We rent FPV quadcopters to clubs and flying schools, and the 9-inch ones come back broken more than anything else we own. I want our own freestyle quad for 9-inch propellers and 6S packs, about 400 a year. It should arrive built, wired and set up. We add propellers, pack, camera, video transmitter and receiver from our pool. Aim for a build cost under 260 euros. When a customer breaks a corner, our people should be able to swap the broken piece at the field with hand tools and no soldering, and I don't want a box full of different spares.

Our packs weigh 450 to 750 g, give 22.2 V and have XT60 plugs. The rest of our gear adds about 100 g. With the heaviest pack it should still pull at least four times its flying weight for a few seconds; most of a flight is hovering and cruising. For strength, reckon with 25 N upward at every propeller. Without our gear I'd like it under 620 g, and with the propellers off it has to drop into a case compartment of 320 x 400 x 60 mm.

Our propellers have a 5 mm bore and hubs 5 to 9 mm thick. Cameras are the 19 mm micro size with M2 screws in the sides. Transmitters come on 20 mm squares with M2 or 30.5 mm squares with M3, with an SMA aerial socket. If a board dies, I want to be able to put in any normal flight stack on those same two squares. We fly on dry days only, but off grass and dusty ground.

---

**What it has to lift**

The machine comes to about 640 g, so the heaviest flying case is 640 + 750 + 100 g plus some 50 g of propellers, about 1.54 kg or 15.1 N. Four times that is 60 N, or 15.1 N a propeller. The strength case is higher, at 25 N on each shaft. With 100 N on a machine of only 1.39 kg (the heavy pack and no other gear), everything aboard sees over 7 g, and a 750 g pack presses on its seat with 54 N. I reckon with 58 N, which also covers a machine 90 g lighter.

**Keeping the propellers out of the body**

Nine inches is 228.6 mm. Front and rear motors stand 247 mm apart, which leaves 18.4 mm between tips. A square layout with 247 mm across as well would be the smallest, but the discs turn at the height of the electronics, and their inner edges would come to about 10 mm from the centreline near the nose. A 19 mm camera between two cheeks already needs 12 mm. I therefore spread the motors to 298 mm across, and the discs clear the nose of the top plate by 18 mm.

The pack goes on top, because the machine lands on its belly. From the ground up there is a bottom plate, the arm roots, a middle plate, 35 mm of room for boards and camera, and a top plate.

**A corner that can be swapped**

A frame cut in one piece has the fewest parts, but one broken arm scraps all of it. Moulded or tubular arms could be stiffer for their weight, but they need moulds or clamps, and the price leaves no room for those at 1,600 arms a year. I take four separate flat arms, clamped at the root between the bottom and middle plates. One outline serves all four corners, with two arms turned over, so there is one arm to stock.

The sheet is carbon-epoxy, 55 GPa and 600 MPa. The plates grip an arm from about 156 mm inside the motor axis, and just outside them it is 11 mm wide and 6 mm thick. The stress there is at most 25 N x 156 mm / 66 mm³ = 59 MPa, a tenth of the strength. The tip rises 25 x 156³ / (3 x 55,000 x 198) = 2.9 mm. Stiffness sets the thickness: a 5 mm arm would rise 5 mm. In the piece list these plates come under the router's laminate grade, phenolic. The order names the carbon-epoxy sheet, because phenolic has about a fifth of its stiffness and the arm would rise some 14 mm.

Two screws hold each root, 12.8 mm apart in 3.2 mm holes. Their play alone would let the motor swing some 2.5 mm. Three things limit that. The root has an open fork round one of the screws that carry the boards, left and right roots butt on the centre plane with 0.04 mm between them, and a 2 mm brace on each side ties the front arm to the rear one. Because the fork is open, an arm slides out lengthwise while the board screw stays in.

Across the middle of the frame, two motors at 123.5 mm give 50 x 0.1235 = 6.2 N m. The two 3 mm plates lie 9 mm apart between their middles, so clamped together they carry it as a push and pull of about 690 N. That is 10 MPa in the middle plate beside its centre window.

**Motors and current**

The motor is a bought 3008 outrunner, direct drive, delivered balanced and with its leads. Making 1,600 motors a year would not meet the price. Its winding is 825 rpm/V, which gives 11.6 mN m per ampere and 0.35 N m at 30 A. A winding of 1500 rpm/V is faster than a 9-inch propeller wants and takes 55 A for the same torque. The flight controller would have to limit its output to 55 %, and if that setting were lost, the motors and the speed controller would be overloaded.

I expect about 13,000 rpm at full throttle, so the shaft gives 0.35 x 1,361 rad/s = 476 W. A 9-inch disc needs 185 W in theory for 15.1 N, and about 310 W if the propeller is 60 % efficient. The motor covers that. By the same sum full throttle gives about 20 N, so 25 N is a strength case with some margin and not a promised thrust.

Thrust leaves the shaft through an M3 screw under the lower 5 x 11 x 5 bearing. On the screw's 5 mm² that is 5 MPa. Four M3 x 10 screws hold the motor and end 0.7 mm under the winding's links, so nobody may fit longer ones.

At full throttle the pack gives 4 x 30 A = 120 A. The XT60 is a 60 A plug, so this is for seconds only. Hovering takes about 12 A in all, a fifth of the plug's rating. The speed controller has four bridges of 40 V, 100 A transistors, against 25.2 V from a full pack, with a 1000 uF capacitor across the supply.

**Boards, wires and the customer's gear**

Both boards sit in silicone grommets on four M3 screws at 30.5 mm. The screws run in press nuts in the middle plate, and a 20 mm square is drilled inside them. The screw tips end 7 mm below the top plate. Both transmitter squares are repeated behind the stack, and the top plate has a hole for the aerial socket. A four-wire pigtail waits there for the receiver, a second under the top plate for the transmitter and a third behind the camera's place.

Motor leads lie on top of the arms under three wraps of tape and are soldered to the lower board. Unbroken leads would call for a soldering iron whenever a motor dies, so under the middle wrap they pass through a three-pole plug for 30 A. It is keyed, and a new motor cannot turn the wrong way. The battery lead runs back under the top plate to a plug that hangs free behind the tail.

The camera sits between two 2.5 mm cheeks, 19 mm apart. Their feet press into the middle plate, and the top plate clamps their shoulders, which stand 0.04 mm above the eight aluminium standoffs. A rubber pad 2 mm thick carries the pack clear of the 1.65 mm screw heads. Two straps 20 mm wide run under the top plate and over the pack. With no pack on, they close round the bare pad and their spare length lies beside the body.

**Making and mending**

All carbon parts are drilled and routed from flat sheet in one set-up each. This needs no tooling per part and suits 400 a year. It asks for inside corners no tighter than the cutter, so the square-ended camera slots get round reliefs. The standoffs are turned from bar of their finished diameter.

Assembly starts with the nuts in the middle plate and the bottom plate hung loosely under it. Then the arms slide in, the braces square them, and everything is tightened. Motors and their plugs, lower board, soldering, upper board, cheeks, top plate and straps follow.

To change an arm, cut the tape and take out eight screws: four at the motor, two at the brace and two at the root. Loosen the board screws a turn and pull the arm out from under its leads. The motor stays plugged in. To change a motor, cut the tape, part the plug and take out the four screws at the motor.

**Check against the brief**

- Size without propellers: met, about 283 x 346 x 54 mm in a compartment of 320 x 400 x 60 mm.
- Mass under 620 g: missed by some 20 g on paper. Frame, boards and motors add up to nearly 600 g, of which the motors are 280 g. Two straps of about 10 g, four motor plugs of 4 g and the pigtails of camera and transmitter, 1 g each, add 38 g, which makes about 638 g. At least 20 g must come out of the plates, braces and screws, and the 25 N case be reckoned again.
- Four times flying weight: met by calculation, over 5 times at 20 N a motor; propeller efficiency to be tested.
- 25 N at each propeller: met by calculation. The arm sees 59 MPa, and the bottom plate under its root about 180 N x 10 mm / 15 mm³ = 120 MPa, against 600 MPa.
- 750 g pack: met for strength. At 58 N the top plate sees about 80 MPa at its narrowest section, of the sheet's 600 MPa. A pack that comes loose can hit someone, so the machine comes with two straps. They are still to be tested in flight with 750 g.
- Propellers: met. The thread starts 3.7 mm above the seat, and with a 9 mm hub the shaft still stands 2 mm out of the nut.
- Camera, transmitter, board squares, aerial and XT60: met for the mountings and the battery plug. The cheeks have 2.3 mm slots for M2, both squares take M2 at 20 mm and M3 at 30.5 mm, and the aerial hole is 6.5 mm.
- Built, wired and set up: building and wiring are met for motors, boards and supply, and a pigtail waits for each of camera, transmitter and receiver. Missed for the plugs at the pigtails' free ends, which must suit the pool's gear; the buyer has to name them. The set-up isn't shown: the assembly order must get a step that loads and checks the flight controller's settings.
- Corner swap without soldering: met for an arm, a brace or a motor, with one arm and one motor with its plug for all corners and one brace for both sides.
- Dust and grass: to be tested. The motors are open for cooling and only their bearings have shields.
- Build cost under 260 euros: not costed. Flat sheet, one arm outline and bought motors serve it.

Weak spots, all still open:

- With about 85 g at its tip an arm rings near 50 Hz. The rotors pass that at 3,000 rpm, below hover, so the gyro filtering needs a flight test.
- On a full pack, at 25.2 V, a motor takes more than 30 A at full throttle. That current must still be measured, because motors and motor plugs are bought for 30 A. Either both get a higher rating, or the flight controller's output limit comes down from 100 % to about 22.2 / 25.2 = 88 % and the thrust is reckoned again.
- Long full throttle in still air would overheat the speed controller. The flight controller has yet to be set to read its temperature over the telemetry wire and to warn the pilot in time to ease off and land, because a speed controller that cuts back one motor alone could tip the machine over.
- There is no fuse or switch; pulling the plug is the only isolation. The buyer must be asked whether that is enough for clubs and schools.
- Crash strength is untested. The arm and its root must be reckoned for a crash and drop-tested before release.

The model that follows still lacks four things: the saving of 20 g in the frame, the plugs for the pool's gear, the flight controller's settings and the answer to the motor current on a full pack. All must be settled before release, and the whole machine then weighed and costed.

design.py (build123d, millimetres) builds the pieces and their assembly, and ends with product, the parts list, where each made piece names the folder of its shop programs. Its other words: bodies: what moves as one, the first standing still; joins: how the copies of a body hold; joints: a tree, each at 0 in the pose drawn; cables: drawn only; order: each copy with the way it comes from, and how far; show: about six seconds of the product at work; in_place: wound, tied or threaded where it sits; carries: the load of its use; yearly: how many are made in a year; spec: the ratings, loads, sizes and flows of such a product; drives: what moves each axis; tools: tool points with their payload; balances: it walks, flies, swims or balances. Part 1 of 2:

FILE: design.py
"""Inch 6S freestyle FPV quadcopter as it is sold: frame, four 3008 motors and the board stack, without propellers, battery or camera."""

import math

from build123d import *


# ---------------------------------------------------------------- layout
MOTOR_X, MOTOR_Y = 123.5, 149
ARM_ANGLE = 55
CORNERS = [(-1, -1), (1, -1), (1, 1), (-1, 1)]  # motors 1 to 4: rear right, front right, front left, rear left
SPOKE_ANGLES = [5, 61, 4, 31]
SIDES = (-1, 1)

BOTTOM_T, ARM_T, MIDDLE_T, TOP_T, BRACE_T, CAMERA_T, PAD_T = 3, 6, 3, 2, 2, 2.5, 2
ROOM = 35
HEAD_D, HEAD_H = 5.7, 1.65  # ISO 7380 M3
BOTTOM_Z = HEAD_H
ARM_Z = BOTTOM_Z + BOTTOM_T
MIDDLE_Z = ARM_Z + ARM_T
DECK_Z = MIDDLE_Z + MIDDLE_T
TOP_Z = DECK_Z + ROOM
ROOF_Z = TOP_Z + TOP_T

M3, M3_CLEAR, M3_CORE, M2_CLEAR, M5 = 3, 3.2, 2.5, 2.2, 5
NUT_HOLE, NUT_SHANK_H, NUT_D, NUT_H = 4.2, 1.5, 5.6, 1.5  # broaching nut M3 for laminates, type KF2
NUT_SHANK_D = NUT_HOLE + 0.08  # the root of its knurl; the teeth, 4.7 across, cut their own seats
STACK, SMALL_STACK = 30.5, 20  # standard board patterns
RADIO_X = -62  # middle of the video transmitter's patterns
CLAMP_SCREW = (26, 20)
TAIL_POST, WAIST_POST, NOSE_POST = (-95.5, 11.5), (34, 10), (85.5, 16.5)
POST_D, POST_THREAD, POST_DRILL, POST_EDGE = 5, 8, 10.5, 0.3

# ---------------------------------------------------------------- carbon plates; a corner is (x, y, radius)
# The arm: x runs outward along it from the motor's axis, and the brace's lug lies at +y.
ARM_W, ARM_ROOT, ARM_TIP = 11, -178, (31, 0, 3)
ARM_PAD = [(22, 6.2, 20), (12, 10.6, 2), (8.3, 15.2, 2), (1.2, 10.3, 3), (-5.5, 15, 2.5), (-15, ARM_W / 2, 8)]
ARM_LUG = [(-24, ARM_W / 2, 3), (-30, 14.5, 3), (-44.5, 14.5, 3), (-48, ARM_W / 2, 2)]
ARM_SHOULDER = [(-151, ARM_W / 2, 5), (-158, 10.8, 4), (-169.5, 16.3, 3)]
ARM_HEEL = [(-161, -11.2, 4), (-155, -ARM_W / 2, 5)]
BUTT_X, BUTT_R, BUTT_GAP = (19, 35), 1.5, 0.04  # the face on which a left and a right arm butt, along the frame
ARM_FINGER = -174.5  # end of the open slot round the stack screw
GUARD_WINDOW = [(13, 4.8, 1.6), (22.5, 1.8, 1.6)]
BRACE_SCREWS = [(-33, 10.5), (-41, 10.5)]
MOTOR_CIRCLES, MOTOR_RELIEF = (16, 19), 8  # standard motor patterns for M3

BOTTOM_EDGE = [(12, 21.5, 10), (27.5, 28, 4), (40.5, 15, 5), (40.5, 6, 3), (35, 2, 2)]
BOTTOM_WINDOW_R, CENTRE_WINDOW_R = 4.5, 8

MIDDLE_EDGE = [
    (-97.5, 5, 2), (-101.5, 9, 2), (-99.5, 17, 3), (-92.5, 18, 3), (-89, 13, 3), (-84, 13, 3), (-80, 19, 3), (-74.5, 19, 3),
    (-70, 13, 4), (-56, 13, 4), (-50, 19.5, 3), (-43, 19.5, 3), (-38.5, 17.5, 3), (-27.5, 26.5, 4), (-12, 20, 10), (12, 20, 10),
    (27.5, 26.5, 4), (39.5, 16.5, 5), (76, 16, 2), (79, 22.5, 3), (85, 25.5, 4), (95, 22, 4), (99.5, 14, 3), (99.5, 7.5, 2), (94, 4, 2),
]
MIDDLE_WINDOWS = [[(-92, 6, 2.5), (-81, 6.5, 2.5)], [(-73, 4, 2.5), (-55, 4, 2.5)], [(62, 6, 3), (78, 6, 3)]]
LEAD_HOLE_X, LEAD_HOLE_D, TIE_HOLE = 49, 7, (56, 5)

TOP_EDGE = [
    (-96, 4.5, 2), (-102.5, 10, 2), (-99.5, 16.5, 3), (-91, 16.5, 3), (-86, 13, 3), (-79, 15.5, 4), (-72, 12.5, 5), (-44, 13.5, 10),
    (-38, 15, 4), (-30, 15, 4), (-26, 13.5, 5), (26, 13.5, 5), (30, 15, 4), (38, 15, 4), (44, 14, 10), (75, 14, 4), (80.5, 21, 4),
    (89, 21, 4), (94, 16.5, 3), (94, 7.5, 1.5), (87, 4.5, 2),
]
TOP_WINDOWS = [[(-74, 5, 3), (-43, 8.5, 4)], [(46, 4, 3), (78, 4, 3)]]
AERIAL_X, AERIAL_D = -86, 6.5  # SMA bulkhead socket
LATTICE_PITCH, LATTICE_BASE, LATTICE_H, LATTICE_R, LATTICE_COUNT = 11, 15, 9.5, 1.5, 5
PAD_L, PAD_W, PAD_R = 57, 26, 2
STRAP_X, STRAP_W, STRAP_T, STRAP_SEAT = (-14, 14), 20, 1.5, 27  # the seat is the top plate's width between the waist standoffs

BRACE_Y = 115.5  # its straight inner edge
BRACE_EDGE = [(28, 7.5, 100), (66, 13.5, 60), (86, 15, 20), (98, 18.5, 3), (103.5, 13, 3), (94, 0, 3)]

CAMERA_BAY = 19  # standard micro camera
CAMERA_TAIL, CAMERA_FOOT, CAMERA_BROW = 67, 100.5, 94.3
CAMERA_FRONT = [(109.5, 18, 5), (99, 37.3, 3)]
CAMERA_NECK, CAMERA_BACK = 81, [(88.5, 20, 6), (88.5, 13, 2.5), (CAMERA_TAIL, 13, 7)]
CAMERA_SLOTS, CAMERA_SLOT_L, CAMERA_SLOT_W, CAMERA_SLOT_ANGLE = [(99, 14), (96.5, 18.5), (94, 23)], 6.5, 2.3, 38  # for M2
FOOT_TABS, TAB_L, HEAD_TAB, HEAD_TAB_L, TAB_SHORT, TAB_RELIEF = (75, 92), 6, 88, 5, 0.2, 1.2
TAB_PLAY, TAB_GRIP = 0.2, 0.06  # play across a slot, for sheet as it is sold; the press fit over the outer ends of the two foot tabs
CAMERA_H = ROOM + 0.04  # the top plate bears on the camera plates' shoulders before it meets the standoffs

# ---------------------------------------------------------------- the bought motor; heights are from the top of the arm
BASE_D, BASE_SOLE_D, BASE_H, BASE_BEVEL = 31, 27, 4, 2.5
NOTCH_W, NOTCH_FROM, NOTCH_R = 8, 8, 3.3
TONGUE_FROM, TONGUE_TO, TONGUE_T = 12.5, 23, 1  # it roofs the leads where they pass under the bell
TUBE_D, STATOR_SEAT_D, SHOULDER_BORE = 13, 15, 9.6
BEARING_BORE, BEARING_D, BEARING_W, INNER_RING_D = 5, 11, 5, 6.9  # bearing 685
STATOR_D, STATOR_H, STATOR_Z, SLOTS = 30, 8, 6.7, 12
STATOR_TOP = STATOR_Z + STATOR_H
YOKE_D, TOOTH_W, SHOE_T, SLOT_MOUTH = 16.6, 2.4, 1, 1.8
COIL_SECTIONS = [(8.5, 4.2, 10.4), (13.4, 6.7, 12)]  # radius, width and height of a coil
LINK_RING, LINK_Z, TAIL_D, TAIL_AT, TAIL_Z, TAIL_PITCH = (9.2, 11.2), 4.7, 1.2, 10, 1.5, 2.6
SPLICE_FROM, SPLICE_TO, SPLICE_SLEEVE, SPLICE_SLEEVE_T = 12.5, 15.5, (11.3, 18), 0.3  # the joint of a tail and its lead
LOWER_BEARING_Z, UPPER_BEARING_Z = 3, STATOR_TOP - BEARING_W
POLES, AIR_GAP, MAGNET_T, MAGNET_W = 14, 0.25, 1.2, 5.5
BELL_D, RING_Z, RING_H, RING_EDGE = 35.5, 5, 10.7, 0.3
RING_BORE = STATOR_D + 2 * (AIR_GAP + MAGNET_T)
RING_TOP = RING_Z + RING_H
CAP_ROOM_D, CAP_CEILING, HUB_D, HUB_Z = 31, 17.3, 9.2, 15.5
RIM_Z, SPOKE_Z, SPOKE_FLAT_D, SEAT_Z, SEAT_D = 18.3, 19.7, 29, 20.3, 9.5
SPOKES, WINDOW_APEX, WINDOW_ANGLE, WINDOW_APEX_R, WINDOW_R, WINDOW_CHAMFER = 5, 5.2, 86, 2.4, 1.4, 0.7
COLLAR_D, SHAFT_TAP, SHAFT_DRILL, WASHER_D, WASHER_T = 6.8, 6.5, 8.5, 7, 0.5
SHAFT_Z, SHAFT_TOP, SHAFT_THREAD_Z, SHAFT_TIP = LOWER_BEARING_Z, 36.8, 24, 0.6
PROP_NUT_Z, PROP_NUT_AF, PROP_NUT_FLANGE, PROP_NUT_HEX, PROP_NUT_H, PROP_NUT_CROWN_R = 32.3, 8, 10, 3.8, 5.5, 1.2

# ---------------------------------------------------------------- boards and wiring
BOARD_T, BOARD_HOLE, BOARD_R = 1.6, 4, 3
ESC_REAR, ESC_FRONT, ESC_W = -20, 21.5, 42
ESC_TAB, ESC_TAB_W = 4, 22  # it keeps the battery lands clear of the shunts
FC_SIZE, USB_X = 37, 2.5
ESC_SIGNALS = ["VBAT", "GND", "M1", "M2", "M3", "M4", "CURRENT", "TLM"]  # the harness, from right to left
PIGTAIL_SIGNALS = ["GND", "RX2", "TX2", "+5V"]  # the receiver's pigtail, from right to left
VIDEO_SIGNALS = ["GND", "VIDEO", "TX3", "+10V"]  # the video transmitter's
CAMERA_SIGNALS = ["GND", "CAMERA", "CONTROL", "+5V"]  # the camera's
WIRE_COLOURS = {"VBAT": "red", "+5V": "red", "GND": "black", "M1": "white", "M2": "orange", "M3": "blue", "M4": "white", "CURRENT": "green", "TLM": "yellow", "RX2": "yellow", "TX2": "white", "VIDEO": "yellow", "TX3": "white", "+10V": "red", "CAMERA": "yellow", "CONTROL": "white"}
OUTPUT_LIMIT = 100  # per cent of the pack's voltage that the flight controller lets the motors have; their winding needs no limit
GROMMET_D, ESC_GROMMET, FC_GROMMET = 6.2, (3.7, 3.2), (5.6, 1.6)  # lengths below and above the board
ESC_Z = DECK_Z + NUT_H + ESC_GROMMET[0]
FC_Z = ESC_Z + BOARD_T + ESC_GROMMET[1] + FC_GROMMET[0]
GROMMET_SQUEEZE = 0.4
STACK_NUT_Z = FC_Z + BOARD_T + FC_GROMMET[1] - GROMMET_SQUEEZE
PHASE_PITCH, PHASE_Y, PHASE_JOINT = 4.6, 19.3, (3, 2.6, 2.4)
PHASE_X = [PHASE_PITCH * (k + 0.5) for k in range(3)]
BATTERY_PAD, BATTERY_HOLE, BATTERY_JOINT = (-21.6, 6), 2.8, (3.6, 4.8, 3)  # the 12 AWG leads are soldered through plated holes
SOCKET_DEPTH, SOCKET_H, SOCKET_MOUTH, PLUG_NOSE, PLUG_GRIP, PLUG_TIGHT, PIN_PITCH = 4.25, 2.95, 2.575, 3, 2, 0.06, 1  # JST SH
ESC_SOCKET_X, FC_SOCKET_X, HARNESS_PINS, PIGTAIL_PINS = 18.3, 15.3, len(ESC_SIGNALS), len(PIGTAIL_SIGNALS)
VIDEO_SOCKET_Y = -7  # beside the receiver's socket
CAN_D, CAN_L, CAN_X, CAN_LIFT = 10, 16, -24.5, 0.9  # its sealed end, and its axis above the board
CAN_LEG_D, CAN_LEG_PITCH, CAN_LEG_OUT, CAN_HOLE_X, CAN_HOLE = 0.6, 5, 0.8, -22, 0.8
BED_X, BED_L, BED_W, BED_H = -33, 12, 7, 4  # the adhesive under the capacitor
XT60_AT, XT60_W, XT60_H, XT60_L, XT60_PITCH, SHEATH_L = (-120.5, 0, 40), 15.6, 8.1, 13, 7.2, 9.5  # standard XT60
WIRE_D, WIRE_PITCH, BATTERY_WIRE_D, SIGNAL_WIRE_D = 2.1, 2.2, 4.4, 0.8
LOOP_AT, LOOP_R, LOOP_Z = (15.4, 15.8), 5.1, ESC_Z + BOARD_T + 3  # the innermost motor lead's turn round a corner grommet
WRAPS, WRAP_W, WRAP_T = (-61, -138), 18, 0.2
MOTOR_PLUG_X, MOTOR_PLUG_L, MOTOR_PLUG_H, MOTOR_PLUG_PITCH = -100, 12, 5, 3.5  # where its halves meet on the arm, and the size of a half
MOTOR_NOSE_L, MOTOR_NOSE_W, MOTOR_NOSE_H, MOTOR_NOSE_KEY = 7, 9, 3.4, 1.2
SLEEVE_FROM, SLEEVE_L, SLEEVE_T = -19, 11, 0.4

ON_FLOOR = (Align.CENTER, Align.CENTER, Align.MIN)
OVER = Rot(180, 0, 0)


# ---------------------------------------------------------------- helpers
def rounded(corners):
    """A polygon whose corners are (x, y, radius)."""
    with BuildSketch() as shape:
        Polygon(*[c[:2] for c in corners], align=None)
        for x, y, radius in corners:
            if radius:
                fillet(shape.vertices().sort_by_distance((x, y, 0))[0], radius)
    return shape.sketch


def both_sides(half):
    """The corners of an outline that is symmetric about the x axis, from those at +y, rear to front."""
    return [(x, -y, r) for x, y, r in half] + half[::-1]


def both_ends(half):
    """The same about the y axis, from the corners at +x."""
    return [(-x, y, r) for x, y, r in half[::-1]] + half


def pair(x, y):
    return [(x, side * y) for side in SIDES]


def four(x, y):
    return [(a * x, b * y) for a, b in CORNERS]


def square(size, x=0):
    return [(x + a, b) for a, b in four(size / 2, size / 2)]


def motor_pad(a, b):
    """The top of an arm at its motor's axis, with x outward along the arm."""
    slant = math.radians(ARM_ANGLE)
    return Location((a * MOTOR_X, b * MOTOR_Y, MIDDLE_Z), (0, 0, math.degrees(math.atan2(b * math.sin(slant), a * math.cos(slant)))))


def from_arm(x, y):
    """Where a point of the front left arm lies in the frame."""
    return tuple((motor_pad(1, 1) * Pos(x, y)).position)[:2]


def to_arm(x, y):
    """Where a point of the frame lies on the front left arm."""
    return tuple((motor_pad(1, 1).inverse() * Pos(x, y)).position)[:2]


def turned(profile):
    """The half section of a round piece, from (radius, z) points."""
    with BuildSketch(Plane.XZ) as section:
        Polygon(*profile, align=None)
    return section.sketch


END_POSTS = pair(*TAIL_POST) + pair(*NOSE_POST)
POSTS = four(*WAIST_POST) + END_POSTS
BRACE_HOLES = [from_arm(*at) for at in BRACE_SCREWS]
CAMERA_Y = (CAMERA_BAY + CAMERA_T) / 2
TAIL_LANES = [k * TAIL_PITCH for k in (-1, 0, 1)]
MOTOR_SCREWS = [(at.position.X, at.position.Y) for at in PolarLocations(MOTOR_CIRCLES[1] / 2, 4, 45)]


# ---------------------------------------------------------------- frame
def make_arm():
    slot_x, slot_y = to_arm(STACK / 2, STACK / 2)
    r = M3_CLEAR / 2
    fork = [(ARM_FINGER, ARM_SHOULDER[-1][1], 1), (ARM_FINGER, slot_y + r, 1), (slot_x + r, slot_y + r, r - 0.1), (slot_x + r, slot_y - r, r - 0.1), (ARM_ROOT, slot_y - r, 1.5)]
    butt = [(*to_arm(x, BUTT_GAP / 2), BUTT_R) for x in BUTT_X]
    far_pad = [(x, -y, radius) for x, y, radius in ARM_PAD[::-1]]
    with BuildPart() as arm:
        with BuildSketch():
            add(rounded([ARM_TIP, *ARM_PAD, *ARM_LUG, *ARM_SHOULDER, *fork, *butt, *ARM_HEEL, *far_pad]))
            add(rounded(both_sides(GUARD_WINDOW)), mode=Mode.SUBTRACT)
            Circle(MOTOR_RELIEF / 2, mode=Mode.SUBTRACT)
            with PolarLocations(sum(MOTOR_CIRCLES) / 4, 4, 45):
                SlotCenterToCenter((MOTOR_CIRCLES[1] - MOTOR_CIRCLES[0]) / 2, M3_CLEAR, mode=Mode.SUBTRACT)
        extrude(amount=ARM_T)
        with Locations(*BRACE_SCREWS, to_arm(*CLAMP_SCREW), to_arm(*WAIST_POST)):
            Hole(M3_CLEAR / 2)
    return arm.part


def make_bottom_plate():
    with BuildPart() as plate:
        with BuildSketch():
            add(rounded(both_sides(both_ends(BOTTOM_EDGE))))
            Circle(BOTTOM_WINDOW_R, mode=Mode.SUBTRACT)
        extrude(amount=BOTTOM_T)
        with Locations(*square(STACK), *four(*CLAMP_SCREW), *four(*WAIST_POST)):
            Hole(M3_CLEAR / 2)
        with Locations(*square(SMALL_STACK)):
            Hole(M2_CLEAR / 2)
    return plate.part


def foot_slot():
    """The slot of a camera plate's front foot tab: square at +x, where it grips the tab between two corner reliefs, and round at -x."""
    end, width = (TAB_L - TAB_GRIP) / 2, CAMERA_T + TAB_PLAY
    with BuildSketch() as slot:
        with Locations((-TAB_RELIEF / 2, 0)):
            SlotCenterToCenter(TAB_L - TAB_RELIEF, width)
        with Locations((end - TAB_RELIEF, 0)):
            SlotCenterToCenter(width, 2 * TAB_RELIEF, 90)
        split(bisect_by=Plane.YZ.offset(end), keep=Keep.BOTTOM)
    return slot.sketch


def make_middle_plate():
    with BuildPart() as plate:
        with BuildSketch():
            add(rounded(both_sides(MIDDLE_EDGE)))
            for window in MIDDLE_WINDOWS:
                add(rounded(both_sides(window)), mode=Mode.SUBTRACT)
            Circle(CENTRE_WINDOW_R, mode=Mode.SUBTRACT)
            with Locations((LEAD_HOLE_X, 0)):
                Circle(LEAD_HOLE_D / 2, mode=Mode.SUBTRACT)
            for x, angle in zip(FOOT_TABS, (180, 0)):
                with Locations(*pair(x, CAMERA_Y)):
                    add(foot_slot(), rotation=angle, mode=Mode.SUBTRACT)
        extrude(amount=MIDDLE_T)
        with Locations(*square(STACK), *four(*CLAMP_SCREW)):
            Hole(NUT_HOLE / 2)
        with Locations(*POSTS, *square(STACK, RADIO_X)):
            Hole(M3_CLEAR / 2)
        with Locations(*square(SMALL_STACK), *square(SMALL_STACK, RADIO_X), *pair(*TIE_HOLE)):
            Hole(M2_CLEAR / 2)
    return plate.part


def make_top_plate():
    with BuildPart() as plate:
        with BuildSketch():
            add(rounded(both_sides(TOP_EDGE)))
            for window in TOP_WINDOWS:
                add(rounded(both_sides(window)), mode=Mode.SUBTRACT)
            for k in range(LATTICE_COUNT):
                x, y = (k - LATTICE_COUNT // 2) * LATTICE_PITCH, LATTICE_H * (-1) ** k
                add(rounded([(x - y / LATTICE_H * LATTICE_BASE / 2, -y, LATTICE_R), (x + y / LATTICE_H * LATTICE_BASE / 2, -y, LATTICE_R), (x, y, LATTICE_R)]), mode=Mode.SUBTRACT)
            with Locations((AERIAL_X, 0)):
                Circle(AERIAL_D / 2, mode=Mode.SUBTRACT)
            with Locations(*pair(HEAD_TAB, CAMERA_Y)):
                SlotCenterToCenter(HEAD_TAB_L, CAMERA_T + TAB_PLAY, mode=Mode.SUBTRACT)
        extrude(amount=TOP_T)
        with Locations(*POSTS):
            Hole(M3_CLEAR / 2)
    return plate.part


def make_side_brace():
    with BuildPart() as brace:
        extrude(rounded(both_ends(BRACE_EDGE)[::-1]), amount=BRACE_T)
        with Locations(*[(side * x, y - BRACE_Y) for x, y in BRACE_HOLES for side in SIDES]):
            Hole(NUT_HOLE / 2)
    return brace.part


def make_camera_plate():
    """Flat, with y upward from the middle plate."""
    half, down, up = TAB_L / 2, TAB_SHORT - MIDDLE_T, ROOM + TOP_T - TAB_SHORT
    foot = [c for x in FOOT_TABS for c in ((x - half, 0, 0), (x - half, down, 0.6), (x + half, down, 0.6), (x + half, 0, 0))]
    rear, front = HEAD_TAB - HEAD_TAB_L / 2, HEAD_TAB + HEAD_TAB_L / 2
    head = [(front, CAMERA_H, 0), (front, up, 0.6), (rear, up, 0.6), (rear, CAMERA_H, 0), (CAMERA_NECK, CAMERA_H, 0.5)]
    brow = [(CAMERA_BROW, CAMERA_FRONT[-1][1], 0.8), (CAMERA_BROW, CAMERA_H, 0)]
    reliefs = [(x + side * (half + TAB_RELIEF), 0) for x in FOOT_TABS for side in SIDES]
    with BuildPart() as plate:
        with BuildSketch():
            add(rounded([(CAMERA_TAIL, 0, 0.6), *foot, (CAMERA_FOOT, 0, 1), *CAMERA_FRONT, *brow, *head, *CAMERA_BACK]))
            with Locations(*reliefs, (rear - TAB_RELIEF, CAMERA_H)):
                Circle(TAB_RELIEF, mode=Mode.SUBTRACT)
            with Locations(((front + CAMERA_BROW) / 2, CAMERA_H)):
                SlotOverall(CAMERA_BROW - front, 2 * TAB_RELIEF, mode=Mode.SUBTRACT)
            with Locations(*CAMERA_SLOTS):
                SlotOverall(CAMERA_SLOT_L, CAMERA_SLOT_W, CAMERA_SLOT_ANGLE, mode=Mode.SUBTRACT)
        extrude(amount=CAMERA_T)
    return plate.part


def tapped_end(z, way, thread, drill):
    """The (radius, z) points of a blind M3 hole, from its countersunk mouth at z to the drill's point."""
    point = M3_CORE / 2 / math.tan(math.radians(59))
    return [(M3 / 2 + 0.1, z), (M3 / 2, z + way * 0.1), (M3 / 2, z + way * thread), (M3_CORE / 2, z + way * thread), (M3_CORE / 2, z + way * (drill - point)), (0, z + way * drill)]


def make_standoff():
    r = POST_D / 2
    skin = [(r - POST_EDGE, 0), (r, POST_EDGE), (r, ROOM - POST_EDGE), (r - POST_EDGE, ROOM)]
    with BuildPart() as post:
        revolve(turned(tapped_end(0, 1, POST_THREAD, POST_DRILL)[::-1] + skin + tapped_end(ROOM, -1, POST_THREAD, POST_DRILL)), Axis.Z)
    return post.part


def make_battery_pad():
    with BuildPart() as pad:
        with BuildSketch():
            RectangleRounded(PAD_L, PAD_W, PAD_R)
        extrude(amount=PAD_T)
    return pad.part


# ---------------------------------------------------------------- motor
def base_notch():
    """One of the four cooling notches; the leads leave by the one toward the frame."""
    return rounded(both_sides([(NOTCH_FROM, NOTCH_W / 2, NOTCH_R), (BASE_D / 2 + NOTCH_W / 2, NOTCH_W / 2, 0)]))


def make_motor_base():
    tube, bore, step = TUBE_D / 2, BEARING_D / 2, SHOULDER_BORE / 2
    outside = [(BASE_SOLE_D / 2, 0), (BASE_D / 2, BASE_BEVEL), (BASE_D / 2, BASE_H), (STATOR_SEAT_D / 2, BASE_H), (STATOR_SEAT_D / 2, STATOR_Z), (tube, STATOR_Z), (tube, STATOR_TOP)]
    inside = [(bore, STATOR_TOP), (bore, UPPER_BEARING_Z), (step, UPPER_BEARING_Z), (step, LOWER_BEARING_Z + BEARING_W), (bore, LOWER_BEARING_Z + BEARING_W), (bore, 0)]
    with BuildPart() as base:
        revolve(turned(outside + inside), Axis.Z)
        with BuildSketch():
            with PolarLocations(0, 4):
                add(base_notch())
        extrude(amount=BASE_H, mode=Mode.SUBTRACT)
        with BuildSketch(Plane.XY.offset(BASE_H)):
            add(rounded(both_sides([(-TONGUE_TO, NOTCH_W / 2, 1.5), (-TONGUE_FROM, NOTCH_W / 2, 0)])))
        extrude(amount=-TONGUE_T)
        with Locations(*MOTOR_SCREWS):
            Hole(M3 / 2)
    return base.part


def cap_window():
    """One window between two spokes, about the +x axis."""
    spread = BELL_D * math.tan(math.radians(WINDOW_ANGLE / 2))
    with BuildSketch() as window:
        add(rounded([(WINDOW_APEX, 0, WINDOW_APEX_R), (WINDOW_APEX + BELL_D, -spread, 0), (WINDOW_APEX + BELL_D, spread, 0)]))
        Circle(CAP_ROOM_D / 2, mode=Mode.INTERSECT)
        fillet(window.vertices().sort_by(Axis.X)[-2:], WINDOW_R)
    return window.sketch


def make_bell_cap():
    spigot, hole = RING_BORE / 2, M5 / 2
    top = [(BELL_D / 2, RING_TOP), (BELL_D / 2, RIM_Z), (SPOKE_FLAT_D / 2, SPOKE_Z), (SEAT_D / 2 + SEAT_Z - SPOKE_Z, SPOKE_Z), (SEAT_D / 2, SEAT_Z), (hole, SEAT_Z)]
    under = [(hole, HUB_Z), (HUB_D / 2, HUB_Z), (HUB_D / 2, CAP_CEILING), (CAP_ROOM_D / 2, CAP_CEILING), (CAP_ROOM_D / 2, STATOR_TOP), (spigot, STATOR_TOP), (spigot, RING_TOP)]
    windows = [Rot(0, 0, (k + 0.5) * 360 / SPOKES) * cap_window() for k in range(SPOKES)]
    with BuildPart() as cap:
        revolve(turned(top + under), Axis.Z)
        for window in windows:
            extrude(Pos(0, 0, CAP_CEILING) * window, amount=SEAT_Z - CAP_CEILING, mode=Mode.SUBTRACT)
            extrude(Pos(0, 0, SPOKE_Z - WINDOW_CHAMFER) * window, amount=WINDOW_CHAMFER, taper=-45, mode=Mode.SUBTRACT)
    return cap.part


def make_flux_ring():
    outer, inner, c = BELL_D / 2, RING_BORE / 2, RING_EDGE
    with BuildPart() as ring:
        revolve(turned([(inner, RING_Z), (outer - c, RING_Z), (outer, RING_Z + c), (outer, RING_TOP), (inner, RING_TOP)]), Axis.Z)
    return ring.part


def make_motor_shaft():
    collar, r, tip = COLLAR_D / 2, M5 / 2, SHAFT_TIP
    skin = [(r, SHAFT_Z), (r, STATOR_TOP), (collar, STATOR_TOP), (collar, HUB_Z), (r, HUB_Z), (r, SHAFT_TOP - tip), (r - tip, SHAFT_TOP), (0, SHAFT_TOP)]
    with BuildPart() as shaft:
        revolve(turned(tapped_end(SHAFT_Z, 1, SHAFT_TAP, SHAFT_DRILL)[::-1] + skin), Axis.Z)
    return shaft.part


def make_stator_core():
    with BuildPart() as core:
        with BuildSketch(Plane.XY.offset(STATOR_Z)):
            Circle(STATOR_D / 2)
            Circle(STATOR_D / 2 - SHOE_T, mode=Mode.SUBTRACT)
            with PolarLocations(STATOR_D / 2, SLOTS, 180 / SLOTS):
                Rectangle(4 * SHOE_T, SLOT_MOUTH, mode=Mode.SUBTRACT)
            with PolarLocations(STATOR_D / 4, SLOTS):
                Rectangle(STATOR_D / 2 - SHOE_T, TOOTH_W)
            Circle(YOKE_D / 2)
            Circle(TUBE_D / 2, mode=Mode.SUBTRACT)
        extrude(amount=STATOR_H)
    return core.part


def make_winding():
    """Twelve coils, the links under them, and three enamelled tails that end in the splices to the leads."""
    middle = STATOR_Z + STATOR_H / 2
    with BuildPart() as coil:
        for radius, width, height in COIL_SECTIONS:
            with BuildSketch(Plane.YZ.offset(radius)):
                with Locations((0, middle)):
                    RectangleRounded(width, height, 0.36 * width)
        loft()
        with Locations((0, 0, middle)):
            Box(STATOR_D, TOOTH_W, STATOR_H, mode=Mode.SUBTRACT)
    with BuildPart() as winding:
        with BuildSketch(Plane.XY.offset(LINK_Z)):
            Circle(LINK_RING[1])
            Circle(LINK_RING[0], mode=Mode.SUBTRACT)
        extrude(amount=1)
        with PolarLocations(0, SLOTS):
            add(coil.part)
        for y in TAIL_LANES:
            with BuildLine() as tail:
                FilletPolyline((-TAIL_AT, y, LINK_Z + 0.3), (-TAIL_AT, y, TAIL_Z), (-SPLICE_FROM, y, TAIL_Z), radius=1)
            with BuildSketch(Plane(tail.line @ 0, z_dir=tail.line % 0)):
                Circle(TAIL_D / 2)
            sweep(path=tail.line)
        with BuildSketch(Plane.YZ.offset(-SPLICE_TO)):
            with Locations(*[(y, TAIL_Z) for y in TAIL_LANES]):
                Circle(WIRE_D / 2)
        extrude(amount=SPLICE_TO - SPLICE_FROM)
    return winding.part


def make_splice_sleeves():
    """A shrink tube on each of the three splices; they lie side by side."""
    with BuildPart() as sleeves:
        with BuildSketch(Plane.YZ.offset(-SPLICE_SLEEVE[1])):
            with Locations(*[(y, TAIL_Z) for y in TAIL_LANES]):
                Circle(WIRE_D / 2 + SPLICE_SLEEVE_T)
                Circle(WIRE_D / 2, mode=Mode.SUBTRACT)
        extrude(amount=SPLICE_SLEEVE[1] - SPLICE_SLEEVE[0])
    return sleeves.part


def make_magnet():
    with BuildPart() as magnet:
        with BuildSketch(Plane.XY.offset(STATOR_Z)):
            Circle(RING_BORE / 2)
            Circle(STATOR_D / 2 + AIR_GAP, mode=Mode.SUBTRACT)
            Rectangle(BELL_D, MAGNET_W, align=(Align.MIN, Align.CENTER), mode=Mode.INTERSECT)
        extrude(amount=STATOR_H)
    return magnet.part


# ---------------------------------------------------------------- standard parts
def make_ring(bore, outside, height):
    with BuildPart() as ring:
        Cylinder(outside / 2, height, align=ON_FLOOR)
        Hole(bore / 2)
    return ring.part


def make_outer_ring():
    """With its balls and shields, which stand back from the faces."""
    inner, land, outer, back = INNER_RING_D / 2 + 0.1, BEARING_D / 2 - 0.7, BEARING_D / 2, 0.3
    with BuildPart() as ring:
        revolve(turned([(inner, back), (land, back), (land, 0), (outer, 0), (outer, BEARING_W), (land, BEARING_W), (land, BEARING_W - back), (inner, BEARING_W - back)]), Axis.Z)
    return ring.part


def make_screw(length):
    """ISO 7380 M3."""
    with BuildPart() as screw:
        with BuildSketch(Plane.XZ):
            with BuildLine():
                Polyline((1.3, HEAD_H), (0, HEAD_H), (0, -length), (M3 / 2 - 0.35, -length), (M3 / 2, 0.35 - length), (M3 / 2, 0), (HEAD_D / 2, 0), (HEAD_D / 2, 0.3))
                RadiusArc((HEAD_D / 2, 0.3), (1.3, HEAD_H), -3.2)
            make_face()
        revolve(axis=Axis.Z)
        with BuildSketch(Plane.XY.offset(HEAD_H)):
            RegularPolygon(1, 6, major_radius=False)
        extrude(amount=-1.1, mode=Mode.SUBTRACT)
    return screw.part


def make_press_nut():
    with BuildPart() as nut:
        Cylinder(NUT_D / 2, NUT_H, align=ON_FLOOR)
        with Locations((0, 0, -NUT_SHANK_H)):
            Cylinder(NUT_SHANK_D / 2, NUT_SHANK_H, align=ON_FLOOR)
        Hole(M3 / 2)
    return nut.part


def make_stack_nut():
    """ISO 4032 M3."""
    flats, height = 5.5, 2.4
    with BuildPart() as nut:
        with BuildSketch():
            RegularPolygon(flats / 2, 6, major_radius=False)
        extrude(amount=height)
        revolve(turned([(M3 / 2, 0), (flats / 2, 0), (flats / 2 + 0.6, 0.35), (flats / 2 + 0.6, height - 0.35), (flats / 2, height), (M3 / 2, height)]), Axis.Z, mode=Mode.INTERSECT)
    return nut.part


def make_propeller_nut():
    r, flange, crown = PROP_NUT_AF / 2, PROP_NUT_FLANGE / 2, PROP_NUT_AF / 2 - 0.1
    with BuildPart() as nut:
        with BuildSketch():
            RegularPolygon(r, 6, major_radius=False)
        extrude(amount=PROP_NUT_HEX)
        revolve(Plane.XZ * rounded([(0, 0, 0), (flange, 0, 0), (flange, 0.7, 0), (crown, 1.5, 0), (crown, PROP_NUT_H, PROP_NUT_CROWN_R), (0, PROP_NUT_H, 0)]), Axis.Z)
        Hole(M5 / 2)
    return nut.part


def make_grommet(below, above):
    """Its groove starts at z = 0."""
    r, neck, bore, c = GROMMET_D / 2, BOARD_HOLE / 2, M3 / 2, 0.6
    top = BOARD_T + above
    with BuildPart() as grommet:
        revolve(turned([(bore, -below), (r - c, -below), (r, c - below), (r, 0), (neck, 0), (neck, BOARD_T), (r, BOARD_T), (r, top - c), (r - c, top), (bore, top)]), Axis.Z)
    return grommet.part


# ---------------------------------------------------------------- electrics
def esc_outline():
    tab = ESC_TAB_W / 2
    return rounded(both_sides([(ESC_REAR - ESC_TAB, tab, 2), (ESC_REAR, tab, 1), (ESC_REAR, ESC_W / 2, BOARD_R), (ESC_FRONT, ESC_W / 2, BOARD_R)]))


def fc_outline():
    return rounded(both_sides([(side * FC_SIZE / 2, FC_SIZE / 2, BOARD_R) for side in SIDES]))


def make_speed_controller():
    with BuildPart() as board:
        extrude(esc_outline(), amount=BOARD_T)
        with Locations(*square(STACK)):
            Hole(BOARD_HOLE / 2)
        with Locations(*BATTERY_PADS):
            Hole(BATTERY_HOLE / 2)
        with Locations(*CAN_HOLES):
            Hole(CAN_HOLE / 2)
    return board.part


def make_flight_controller():
    with BuildPart() as board:
        extrude(fc_outline(), amount=BOARD_T)
        with Locations(*square(STACK)):
            Hole(BOARD_HOLE / 2)
    return board.part


def plug_nose(pins, tight=0):
    """The keyed section of a JST SH plug, in the plane of the socket's mouth."""
    with BuildSketch(Plane.YZ.offset(SOCKET_MOUTH)) as nose:
        with Locations((0, SOCKET_H / 2)):
            Rectangle(pins * PIN_PITCH + 0.2, 2 + tight)
        with Locations((0, SOCKET_H / 2 - 0.6)):
            Rectangle(pins * PIN_PITCH + 1 + tight, 0.8)
    return nose.sketch


def make_socket(pins):
    """JST SH, side entry; the mouth faces +x."""
    with BuildPart() as socket:
        with Locations((SOCKET_MOUTH - SOCKET_DEPTH / 2, 0)):
            Box(SOCKET_DEPTH, (pins + 2) * PIN_PITCH, SOCKET_H, align=ON_FLOOR)
        extrude(plug_nose(pins), amount=-PLUG_NOSE, mode=Mode.SUBTRACT)
    return socket.part


def make_plug(pins):
    with BuildPart() as plug:
        extrude(plug_nose(pins, PLUG_TIGHT), amount=-PLUG_NOSE)
        with Locations((SOCKET_MOUTH + PLUG_GRIP / 2, 0, SOCKET_H / 2)):
            Box(PLUG_GRIP, (pins + 1) * PIN_PITCH, SOCKET_H - 0.2)
    return plug.part


def make_solder_joint(length, width, height):
    with BuildPart() as joint:
        Box(length, width, height, align=ON_FLOOR)
        fillet(joint.edges().group_by(Axis.Z)[1] + joint.edges().group_by(Axis.Z)[2], 0.42 * min(length, width))
    return joint.part


def make_capacitor():
    """It lies along -x from its sealed end; its legs stand clear of the board and are bent down through their holes."""
    reach, drop = CAN_HOLE_X - CAN_X, CAN_LIFT + BOARD_T + CAN_LEG_OUT
    with BuildPart() as can:
        with BuildSketch(Plane.YZ):
            Circle(CAN_D / 2)
        extrude(amount=-CAN_L)
        fillet(can.edges().filter_by(GeomType.CIRCLE), 0.6)
        for _, y in CAN_HOLES:
            with BuildLine() as leg:
                FilletPolyline((-1, y, 0), (reach, y, 0), (reach, y, -drop), radius=0.8)
            with BuildSketch(Plane(leg.line @ 0, z_dir=leg.line % 0)):
                Circle(CAN_LEG_D / 2)
            sweep(path=leg.line)
    return can.part


def make_capacitor_bed():
    """A bead of elastic adhesive on the middle plate; it cures round the can once that is in place, and so puts no strain on the legs."""
    with BuildPart() as bed:
        with BuildSketch():
            RectangleRounded(BED_L, BED_W, 2)
        extrude(amount=BED_H)
        with Locations((0, 0, CAN_Z - DECK_Z)):
            Cylinder(CAN_D / 2, CAN_L, rotation=(0, 90, 0), mode=Mode.SUBTRACT)
    return bed.part


def xt60_section(grown=0):
    """Bevelled on the side of the minus pin."""
    w, h, bevel = XT60_W / 2 + grown, XT60_H / 2 + grown, 2.6
    return Plane.YZ * rounded([(-w, -h, 0.8), (w - bevel, -h, 0.8), (w, bevel - h, 0.8), (w, h - bevel, 0.8), (w - bevel, h, 0.8), (-w, h, 0.8)])


def make_battery_plug():
    """The shroud with its two pins; it opens toward -x."""
    depth, pin = 8, 3.5
    with BuildPart() as plug:
        extrude(xt60_section(), amount=-XT60_L)
        extrude(Pos(-XT60_L, 0, 0) * xt60_section(-0.9), amount=depth, mode=Mode.SUBTRACT)
        with BuildSketch(Plane.YZ.offset(depth - XT60_L)):
            with Locations(*[(side * XT60_PITCH / 2, 0) for side in SIDES]):
                Circle(pin / 2)
        extrude(amount=1.5 - depth)
    return plug.part


def make_plug_sheath():
    with BuildPart() as sheath:
        extrude(xt60_section(-0.2), amount=SHEATH_L)
        chamfer(sheath.faces().sort_by(Axis.X)[-1].edges(), 0.5)
        with BuildSketch(Plane.YZ):
            with Locations(*[(side * XT60_PITCH / 2, 0) for side in SIDES]):
                Circle(BATTERY_WIRE_D / 2 + 0.1)
        extrude(amount=SHEATH_L, mode=Mode.SUBTRACT)
    return sheath.part


def make_wire_wrap():
    """Tape round the arm and the three leads on it."""
    def section(grown):
        side, top, ridge = ARM_W / 2 + grown, WIRE_D + 0.2 + grown, WIRE_PITCH + WIRE_D / 2 + grown / 2
        return Plane.YZ * rounded([(-side, -ARM_T - grown, grown), (side, -ARM_T - grown, grown), (side, grown / 2, grown), (ridge, top, 1 + grown), (-ridge, top, 1 + grown), (-side, grown / 2, grown)])

    with BuildPart() as wrap:
        extrude(section(WRAP_T), amount=WRAP_W / 2, both=True)
        extrude(section(0), amount=WRAP_W / 2, both=True, mode=Mode.SUBTRACT)
    return wrap.part


def make_lead_sleeve():
    """Shrink tube round the three leads and the base's tongue, which takes any pull off the splices; past the tongue it closes on the leads."""
    def sections(grown):
        side, low, bare = NOTCH_W / 2 + grown, TAIL_Z - WIRE_D / 2 - 0.05 - grown, TAIL_Z + WIRE_D / 2 + 0.05
        return [
            Plane.YZ.offset(x) * rounded([(-side, low, 1 + grown), (side, low, 1 + grown), (side, high + grown, corner + grown), (-side, high + grown, corner + grown)])
            for x, high, corner in ((0, BASE_H, 0.05), (-TONGUE_TO - SLEEVE_FROM, BASE_H, 0.05), (-SLEEVE_L, bare, 1))]

    with BuildPart() as sleeve:
        loft(sections(SLEEVE_T), ruled=True)
        loft(sections(0), ruled=True, mode=Mode.SUBTRACT)
    return sleeve.part


def make_band(width, thick, across, low, high):
    """A band round a rectangle that is across wide and reaches from z = low to z = high."""
    def section(grown):
        side = across / 2 + grown
        return Plane.YZ * rounded([(-side, low - grown, grown), (side, low - grown, grown), (side, high + grown, grown), (-side, high + grown, grown)])

    with BuildPart() as band:
        extrude(section(thick), amount=width / 2, both=True)
        extrude(section(0), amount=width / 2, both=True, mode=Mode.SUBTRACT)
    return band.part


def motor_plug_nose(tight=0):
    """The section of the motor plug's nose; its bevelled corner lets it in one way only."""
    w, h, middle = (MOTOR_NOSE_W + tight) / 2, (MOTOR_NOSE_H + tight) / 2, MOTOR_PLUG_H / 2
    return Plane.YZ * rounded([(-w, middle - h, 0), (w - MOTOR_NOSE_KEY, middle - h, 0), (w, middle - h + MOTOR_NOSE_KEY, 0), (w, middle + h, 0), (-w, middle + h, 0)])


def make_motor_plug():
    """The half on the motor's leads; it lies toward +x of the joint."""
    with BuildPart() as plug:
        with Locations((MOTOR_PLUG_L / 2, 0)):
            Box(MOTOR_PLUG_L, ARM_W, MOTOR_PLUG_H, align=ON_FLOOR)
        extrude(motor_plug_nose(PLUG_TIGHT), amount=-MOTOR_NOSE_L)
    return plug.part


def make_motor_socket():
    """The half on the board's leads."""
    with BuildPart() as socket:
        with Locations((-MOTOR_PLUG_L / 2, 0)):
            Box(MOTOR_PLUG_L, ARM_W, MOTOR_PLUG_H, align=ON_FLOOR)
        extrude(motor_plug_nose(), amount=-MOTOR_NOSE_L, mode=Mode.SUBTRACT)
    return socket.part

# ---------------------------------------------------------------- places
PADS = [motor_pad(a, b) for a, b in CORNERS]
BELLS = [Location(pad.position, (0, 0, angle)) for pad, angle in zip(PADS, SPOKE_ANGLES)]
BEARINGS = [pad * Pos(0, 0, z) for pad in PADS for z in (LOWER_BEARING_Z, UPPER_BEARING_Z)]
BRACE_POINTS = [(a * x, b * y) for b in SIDES for a in SIDES for x, y in BRACE_HOLES]
PHASE_PADS = [(a * x, b * PHASE_Y) for a, b in CORNERS for x in PHASE_X]
BATTERY_PADS, CAN_HOLES = pair(*BATTERY_PAD), pair(CAN_HOLE_X, CAN_LEG_PITCH / 2)
ESC_TOP, FC_TOP = ESC_Z + BOARD_T, FC_Z + BOARD_T
CAN_Z = ESC_TOP + CAN_LIFT
HARNESS_ENDS = [Pos(ESC_SOCKET_X, 0, ESC_TOP), Pos(FC_SOCKET_X, 0, FC_Z) * OVER]
PIGTAIL_END = Location((-FC_SOCKET_X, 0, FC_TOP), (0, 0, 180))
PIGTAIL_ENDS = [PIGTAIL_END, Location((-FC_SOCKET_X, VIDEO_SOCKET_Y, FC_TOP), (0, 0, 180)), Pos(FC_SOCKET_X, 0, FC_TOP)]  # receiver, transmitter, camera

if __name__ == "__main__":
    arm, brace, camera_plate, standoff = make_arm(), make_side_brace(), make_camera_plate(), make_standoff()
    base, core, winding, splice_sleeves = make_motor_base(), make_stator_core(), make_winding(), make_splice_sleeves()
    cap, flux_ring, magnet, shaft = make_bell_cap(), make_flux_ring(), make_magnet(), make_motor_shaft()
    outer_ring, inner_ring = make_outer_ring(), make_ring(BEARING_BORE, INNER_RING_D, BEARING_W)
    washer, propeller_nut = make_ring(M3_CLEAR, WASHER_D, WASHER_T), make_propeller_nut()
    screw = {length: make_screw(length) for length in (6, 8, 10, 14, 18, 40)}
    press_nut, stack_nut, wrap, sleeve = make_press_nut(), make_stack_nut(), make_wire_wrap(), make_lead_sleeve()
    lower_grommet, upper_grommet = make_grommet(*ESC_GROMMET), make_grommet(*FC_GROMMET)
    harness_socket, harness_plug = make_socket(HARNESS_PINS), make_plug(HARNESS_PINS)
    pigtail_socket, pigtail_plug = make_socket(PIGTAIL_PINS), make_plug(PIGTAIL_PINS)
    motor_plug, motor_socket = make_motor_plug(), make_motor_socket()
    plug_wrap = make_band(WRAP_W, WRAP_T, ARM_W, -ARM_T, MOTOR_PLUG_H)
    strap = make_band(STRAP_W, STRAP_T, STRAP_SEAT, -TOP_T, PAD_T)
    phase_joint, battery_joint = make_solder_joint(*PHASE_JOINT), make_solder_joint(*BATTERY_JOINT)

    assembly = Compound(children=[
        Location((0, 0, BOTTOM_Z)) * make_bottom_plate(),  # Bottom plate-1
        *[pad * (Pos(0, 0, -ARM_T) if a == b else OVER) * arm for pad, (a, b) in zip(PADS, CORNERS)],  # Arm
        Location((0, 0, MIDDLE_Z)) * make_middle_plate(),  # Middle plate-1
        Location((0, 0, TOP_Z)) * make_top_plate(),  # Top plate-1
        Location((0, 0, ROOF_Z)) * make_battery_pad(),  # Battery pad-1
        *[Pos(x, 0, ROOF_Z) * strap for x in STRAP_X],  # Battery strap
        *[Location((0, side * BRACE_Y, ARM_Z - BRACE_T), (0, 0, 90 - side * 90)) * brace for side in SIDES],  # Side brace
        *[Location((0, side * CAMERA_Y + CAMERA_T / 2, DECK_Z), (90, 0, 0)) * camera_plate for side in SIDES],  # Camera plate
        *[Pos(x, y, DECK_Z) * standoff for x, y in POSTS],  # Standoff
        *[Pos(x, y, DECK_Z) * press_nut for x, y in four(*CLAMP_SCREW) + square(STACK)],  # Press nut
        *[Pos(x, y, ARM_Z - BRACE_T) * OVER * press_nut for x, y in BRACE_POINTS],  # Press nut
        *[Pos(x, y, BOTTOM_Z) * OVER * screw[14] for x, y in four(*CLAMP_SCREW)],  # Arm screw
        *[Pos(x, y, BOTTOM_Z) * OVER * screw[18] for x, y in four(*WAIST_POST)],  # Standoff screw
        *[Pos(x, y, BOTTOM_Z) * OVER * screw[40] for x, y in square(STACK)],  # Stack screw
        *[Pos(x, y, MIDDLE_Z) * OVER * screw[8] for x, y in END_POSTS],  # Body screw
        *[Pos(x, y, ROOF_Z) * screw[8] for x, y in POSTS],  # Body screw
        *[Pos(x, y, MIDDLE_Z) * screw[10] for x, y in BRACE_POINTS],  # Brace screw
        *[pad * Pos(x, y, -ARM_T) * OVER * screw[10] for pad in PADS for x, y in MOTOR_SCREWS],  # Motor screw
        *[pad * base for pad in PADS],  # Motor base
        *[pad * core for pad in PADS],  # Stator core
        *[pad * winding for pad in PADS],  # Stator winding
        *[at * outer_ring for at in BEARINGS],  # Bearing outer ring
        *[at * inner_ring for at in BEARINGS],  # Bearing inner ring
        *[bell * cap for bell in BELLS],  # Bell cap
        *[bell * flux_ring for bell in BELLS],  # Rotor flux ring
        *[bell * Rot(0, 0, k * 360 / POLES) * magnet for bell in BELLS for k in range(POLES)],  # Magnet
        *[bell * shaft for bell in BELLS],  # Motor shaft
        *[bell * Pos(0, 0, SHAFT_Z - WASHER_T) * washer for bell in BELLS],  # Shaft washer
        *[bell * Pos(0, 0, SHAFT_Z - WASHER_T) * OVER * screw[6] for bell in BELLS],  # Shaft screw
        *[bell * Pos(0, 0, PROP_NUT_Z) * propeller_nut for bell in BELLS],  # Propeller nut
        *[pad * Pos(x, 0) * wrap for pad in PADS for x in WRAPS],  # Wire wrap
        *[pad * Pos(MOTOR_PLUG_X, 0) * motor_plug for pad in PADS],  # Motor plug
        *[pad * Pos(MOTOR_PLUG_X, 0) * motor_socket for pad in PADS],  # Motor socket
        *[pad * Pos(MOTOR_PLUG_X, 0) * plug_wrap for pad in PADS],  # Plug wrap
        *[pad * splice_sleeves for pad in PADS],  # Splice sleeves
        *[pad * Pos(SLEEVE_FROM, 0) * sleeve for pad in PADS],  # Lead sleeve
        Location((0, 0, ESC_Z)) * make_speed_controller(),  # Speed controller-1
        Location((0, 0, FC_Z)) * make_flight_controller(),  # Flight controller-1
        *[Pos(x, y, ESC_Z) * lower_grommet for x, y in square(STACK)],  # Lower grommet
        *[Pos(x, y, FC_Z) * upper_grommet for x, y in square(STACK)],  # Upper grommet
        *[Pos(x, y, STACK_NUT_Z) * stack_nut for x, y in square(STACK)],  # Stack nut
        *[Pos(x, y, ESC_TOP) * phase_joint for x, y in PHASE_PADS],  # Phase solder joint
        *[Pos(x, y, ESC_TOP) * battery_joint for x, y in BATTERY_PADS],  # Supply solder joint
        *[at * harness_socket for at in HARNESS_ENDS],  # Harness socket
        *[at * harness_plug for at in HARNESS_ENDS],  # Harness plug
        *[at * pigtail_socket for at in PIGTAIL_ENDS],  # Pigtail socket
        *[at * pigtail_plug for at in PIGTAIL_ENDS],  # Pigtail plug
        Location((CAN_X, 0, CAN_Z)) * make_capacitor(),  # Capacitor-1
        Location((BED_X, 0, DECK_Z)) * make_capacitor_bed(),  # Capacitor bed-1
        Location(XT60_AT) * make_battery_plug(),  # XT60 plug-1
        Location(XT60_AT) * make_plug_sheath(),  # XT60 sheath-1
    ])


# ---------------------------------------------------------------- wiring
def way(x, y, z, dx, dy, dz):
    return ["frame", [x, y, z], [dx, dy, dz]]


def motor_lead(a, b, phase):
    """From a splice along the arm to the motor's plug; and from there up over the arm's root, behind the corner grommet and down to its pad. At the grommet the middle lead rides on the other two."""
    lane, pad_x, (loop_x, loop_y) = (phase - 1) * WIRE_PITCH, PHASE_X[phase], LOOP_AT
    radius, height = LOOP_R + (2 - phase) * WIRE_PITCH / 2, LOOP_Z + (phase == 1) * WIRE_PITCH * math.sin(math.radians(60))
    half_way, swing = radius * math.sqrt(0.5), (-0.8, -0.4, 0.5)[phase]
    inward = (-math.cos(math.radians(ARM_ANGLE)), -math.sin(math.radians(ARM_ANGLE)))
    lying = MIDDLE_Z + WIRE_D / 2 + 0.05
    pin, plugged = (phase - 1) * MOTOR_PLUG_PITCH, MIDDLE_Z + MOTOR_PLUG_H / 2
    points = [
        (*from_arm(-SPLICE_TO, TAIL_LANES[phase]), MIDDLE_Z + TAIL_Z, *inward, 0),
        (*from_arm(SLEEVE_FROM - SLEEVE_L, TAIL_LANES[phase]), MIDDLE_Z + TAIL_Z, *inward, 0),
        (*from_arm(WRAPS[0] + WRAP_W / 2, lane), lying, *inward, 0),
        (*from_arm(WRAPS[0] - WRAP_W / 2, lane), lying, *inward, 0),
        (*from_arm(MOTOR_PLUG_X + MOTOR_PLUG_L, pin), plugged, *inward, 0),  # the motor's part ends here
        (*from_arm(MOTOR_PLUG_X - MOTOR_PLUG_L, pin), plugged, *inward, 0),
        (*from_arm(WRAPS[-1] + WRAP_W / 2, lane), lying, *inward, 0),
        (*from_arm(WRAPS[-1] - WRAP_W / 2, lane), lying, *inward, 0),
        (*from_arm(-158, lane + 2), (lying + height) / 2 + 0.8 * (phase == 1), -1, -0.9, 1.2),
        (loop_x + half_way, loop_y - half_way, height, -1, -1, 0),
        (loop_x, loop_y - radius, height, -1, 0, 0),
        (loop_x - half_way, loop_y - half_way, height, -1, 0.8 + 0.1 * phase, 0),
        (pad_x, PHASE_Y, ESC_TOP + 1.5, swing, 1, -0.4 - 0.3 * (phase == 1)),
    ]
    return [{"d": WIRE_D, "finish": "black rubber", "through": [way(a * x, b * y, z, a * dx, b * dy, dz) for x, y, z, dx, dy, dz in part]} for part in (points[:5], points[5:])]


def battery_lead(side, colour):
    """From its land up over the capacitor, between the waist standoffs and back to the plug."""
    y = XT60_PITCH / 2
    points = [(*BATTERY_PAD, ESC_TOP + 2.2, -0.15, 2.2), (-40, y, 34.5, 0, 0.25), (-80, y, XT60_AT[2], 0, 0.02), (XT60_AT[0] + SHEATH_L, y, XT60_AT[2], 0, 0), (XT60_AT[0], y, XT60_AT[2], 0, 0)]
    return {"d": BATTERY_WIRE_D, "finish": f"{colour} rubber", "through": [way(x, side * y, z, -1, side * drift, rise) for x, y, z, drift, rise in points]}


def harness_wire(pin):
    y, out = (pin - (HARNESS_PINS - 1) / 2) * PIN_PITCH, SOCKET_MOUTH + PLUG_GRIP
    low, high = ESC_TOP + SOCKET_H / 2, FC_Z - SOCKET_H / 2
    return {"d": SIGNAL_WIRE_D, "finish": f"{WIRE_COLOURS[ESC_SIGNALS[pin]]} plastic", "through": [
        way(ESC_SOCKET_X + out, y, low, 1, 0, 0), way(ESC_SOCKET_X + out + (high - low) / 2, y, (low + high) / 2, 0, 0, 1),
        way(ESC_SOCKET_X + out, y, high, -1, 0, 0), way(FC_SOCKET_X + out, y, high, -1, 0, 0)]}


def pigtail_wire(signal, *tail):
    """It waits in the tail for the owner's receiver."""
    y = (PIGTAIL_SIGNALS.index(signal) - (PIGTAIL_PINS - 1) / 2) * PIN_PITCH
    start = way(-FC_SOCKET_X - SOCKET_MOUTH - PLUG_GRIP, y, FC_TOP + SOCKET_H / 2, -1, 0, 0.2)
    return {"d": SIGNAL_WIRE_D, "finish": f"{WIRE_COLOURS[signal]} plastic", "through": [start, way(-36, y + 2, 40, -1, 0.2, 0.3), *[way(*point) for point in tail]]}


def video_wire(pin):
    """It waits under the top plate for the owner's video transmitter."""
    y = (pin - (PIGTAIL_PINS - 1) / 2) * PIN_PITCH
    return {"d": SIGNAL_WIRE_D, "finish": f"{WIRE_COLOURS[VIDEO_SIGNALS[pin]]} plastic", "through": [
        way(-FC_SOCKET_X - SOCKET_MOUTH - PLUG_GRIP, VIDEO_SOCKET_Y + y, FC_TOP + SOCKET_H / 2, -1, 0, 0.2),
        way(-36, y - 3.5, 40.5, -1, 0, 0.2), way(-76, y - 3.5, 45, -1, 0, 0)]}


def camera_wire(pin):
    """It waits between the camera plates for the owner's camera."""
    y = (pin - (PIGTAIL_PINS - 1) / 2) * PIN_PITCH
    return {"d": SIGNAL_WIRE_D, "finish": f"{WIRE_COLOURS[CAMERA_SIGNALS[pin]]} plastic", "through": [
        way(FC_SOCKET_X + SOCKET_MOUTH + PLUG_GRIP, y, FC_TOP + SOCKET_H / 2, 1, 0, 0),
        way(42, y, 33, 1, 0, 0), way(72, y, 30, 1, 0, -0.1)]}


# ---------------------------------------------------------------- product
def copies(name, first, last=None):
    return [f"{name}-{k}" for k in range(first, (last or first) + 1)]


def of_motor(name, k, each=1):
    return copies(name, (k - 1) * each + 1, k * each)


def put(names, come_from, travel):
    return {"put": names, "from": come_from, "travel": travel}


UP, DOWN = [0, 0, 1], [0, 0, -1]
MOTORS = range(1, 5)
ROTOR_PIECES = [("Motor shaft", 1), ("Bell cap", 1), ("Rotor flux ring", 1), ("Magnet", POLES), ("Bearing inner ring", 2), ("Shaft washer", 1), ("Shaft screw", 1)]
STATOR_PIECES = [("Motor base", 1), ("Stator core", 1), ("Stator winding", 1), ("Bearing outer ring", 2), ("Splice sleeves", 1), ("Lead sleeve", 1), ("Motor plug", 1)]
TURNS = [-1, 1, -1, 1]  # diagonal rotors turn the same way


def motor_copies(k, pieces):
    return [copy for name, each in pieces for copy in of_motor(name, k, each)]


def arm_step(k):
    """An arm slides in between the two plates, which hold it level, until its fork seats on the stack screw and its root butts on its neighbour."""
    (a, b), slant = CORNERS[k - 1], math.radians(ARM_ANGLE)
    return put([f"Arm-{k}"], [a * math.cos(slant), b * math.sin(slant), 0], 40)


def plug_step(k):
    """A socket slides outward along the arm onto its motor's plug."""
    (a, b), slant = CORNERS[k - 1], math.radians(ARM_ANGLE)
    return put([f"Motor socket-{k}"], [-a * math.cos(slant), -b * math.sin(slant), 0], 10)


# Each screw and the thread that it goes into
SCREWED = [
    *zip(copies("Arm screw", 1, 4) + copies("Stack screw", 1, 4) + copies("Brace screw", 1, 8), copies("Press nut", 1, 16)),
    *zip(copies("Standoff screw", 1, 4) + copies("Body screw", 1, 12), 2 * copies("Standoff", 1, 8)),
    *[(screw, f"Motor base-{k}") for k in MOTORS for screw in of_motor("Motor screw", k, len(MOTOR_SCREWS))],
]


def spin(degrees, *motors):
    return {f"rotor {k}": TURNS[k - 1] * degrees for k in motors}


def male(d, pitch, start, end):
    return {"male": True, "d": d, "pitch": pitch, "from": [0, 0, start], "to": [0, 0, end]}


def female(d, pitch, start, end, at=(0, 0)):
    return {"male": False, "d": d, "pitch": pitch, "from": [*at, start], "to": [*at, end]}


# The frame is cut from this sheet, and every program and stock order calls for it. Under 25 N an arm rises 2.8 mm, works at a tenth of its strength, and rings at 52 Hz.
CARBON_SHEET = "3K twill carbon-epoxy sheet, 55 GPa and 600 MPa"
CARBON = {"material": "phenolic laminate", "finish": "#1d1d20 plastic"}
# One catalogue unit of 70 g with its leads. It comes balanced, with its bearings shimmed; shims and putty are not drawn
MOTOR = "brushless outrunner motor 3008, 12N14P, 825 KV, 6S, 30 A peak, sensorless, with leads"
XT60 = "XT60H battery plug with sheath, 60 A"
MOTOR_PLUG = "keyed three-pole motor plug and socket, 30 A peak"
BLACK_STEEL, ANODISED = "blackened steel", "#19191c anodised"

product = {
    "name": "Inch 6S freestyle FPV quadcopter",
    "yearly": 400,
    "pieces": {
        "Bottom plate": {"folder": "bottom_plate", **CARBON},
        "Arm": {"folder": "arm", **CARBON},
        "Middle plate": {"folder": "middle_plate", **CARBON},
        "Top plate": {"folder": "top_plate", **CARBON},
        "Side brace": {"folder": "side_brace", **CARBON},
        "Camera plate": {"folder": "camera_plate", **CARBON},
        "Battery pad": {"folder": "battery_pad", "material": "rubber CR", "finish": "black rubber"},
        "Standoff": {"folder": "standoff", "material": "aluminium 6061-T6", "finish": ANODISED, "threads": [female(M3, 0.5, 0, POST_THREAD), female(M3, 0.5, ROOM, ROOM - POST_THREAD)]},
        "Speed controller": {"folder": "speed_controller", "material": "FR4", "finish": "black plastic"},
        "Flight controller": {"folder": "flight_controller", "material": "FR4", "finish": "#d4d4cc plastic"},
        "Motor base": {"bought": MOTOR, "material": "aluminium 7075-T6", "finish": ANODISED, "grams": 6, "threads": [female(M3, 0.5, 0, BASE_H, at) for at in MOTOR_SCREWS]},
        "Stator core": {"bought": MOTOR, "material": "electrical steel M270-35A", "finish": "#35483c paint", "grams": 19},
        "Stator winding": {"bought": MOTOR, "material": "copper", "finish": "copper", "grams": 16},
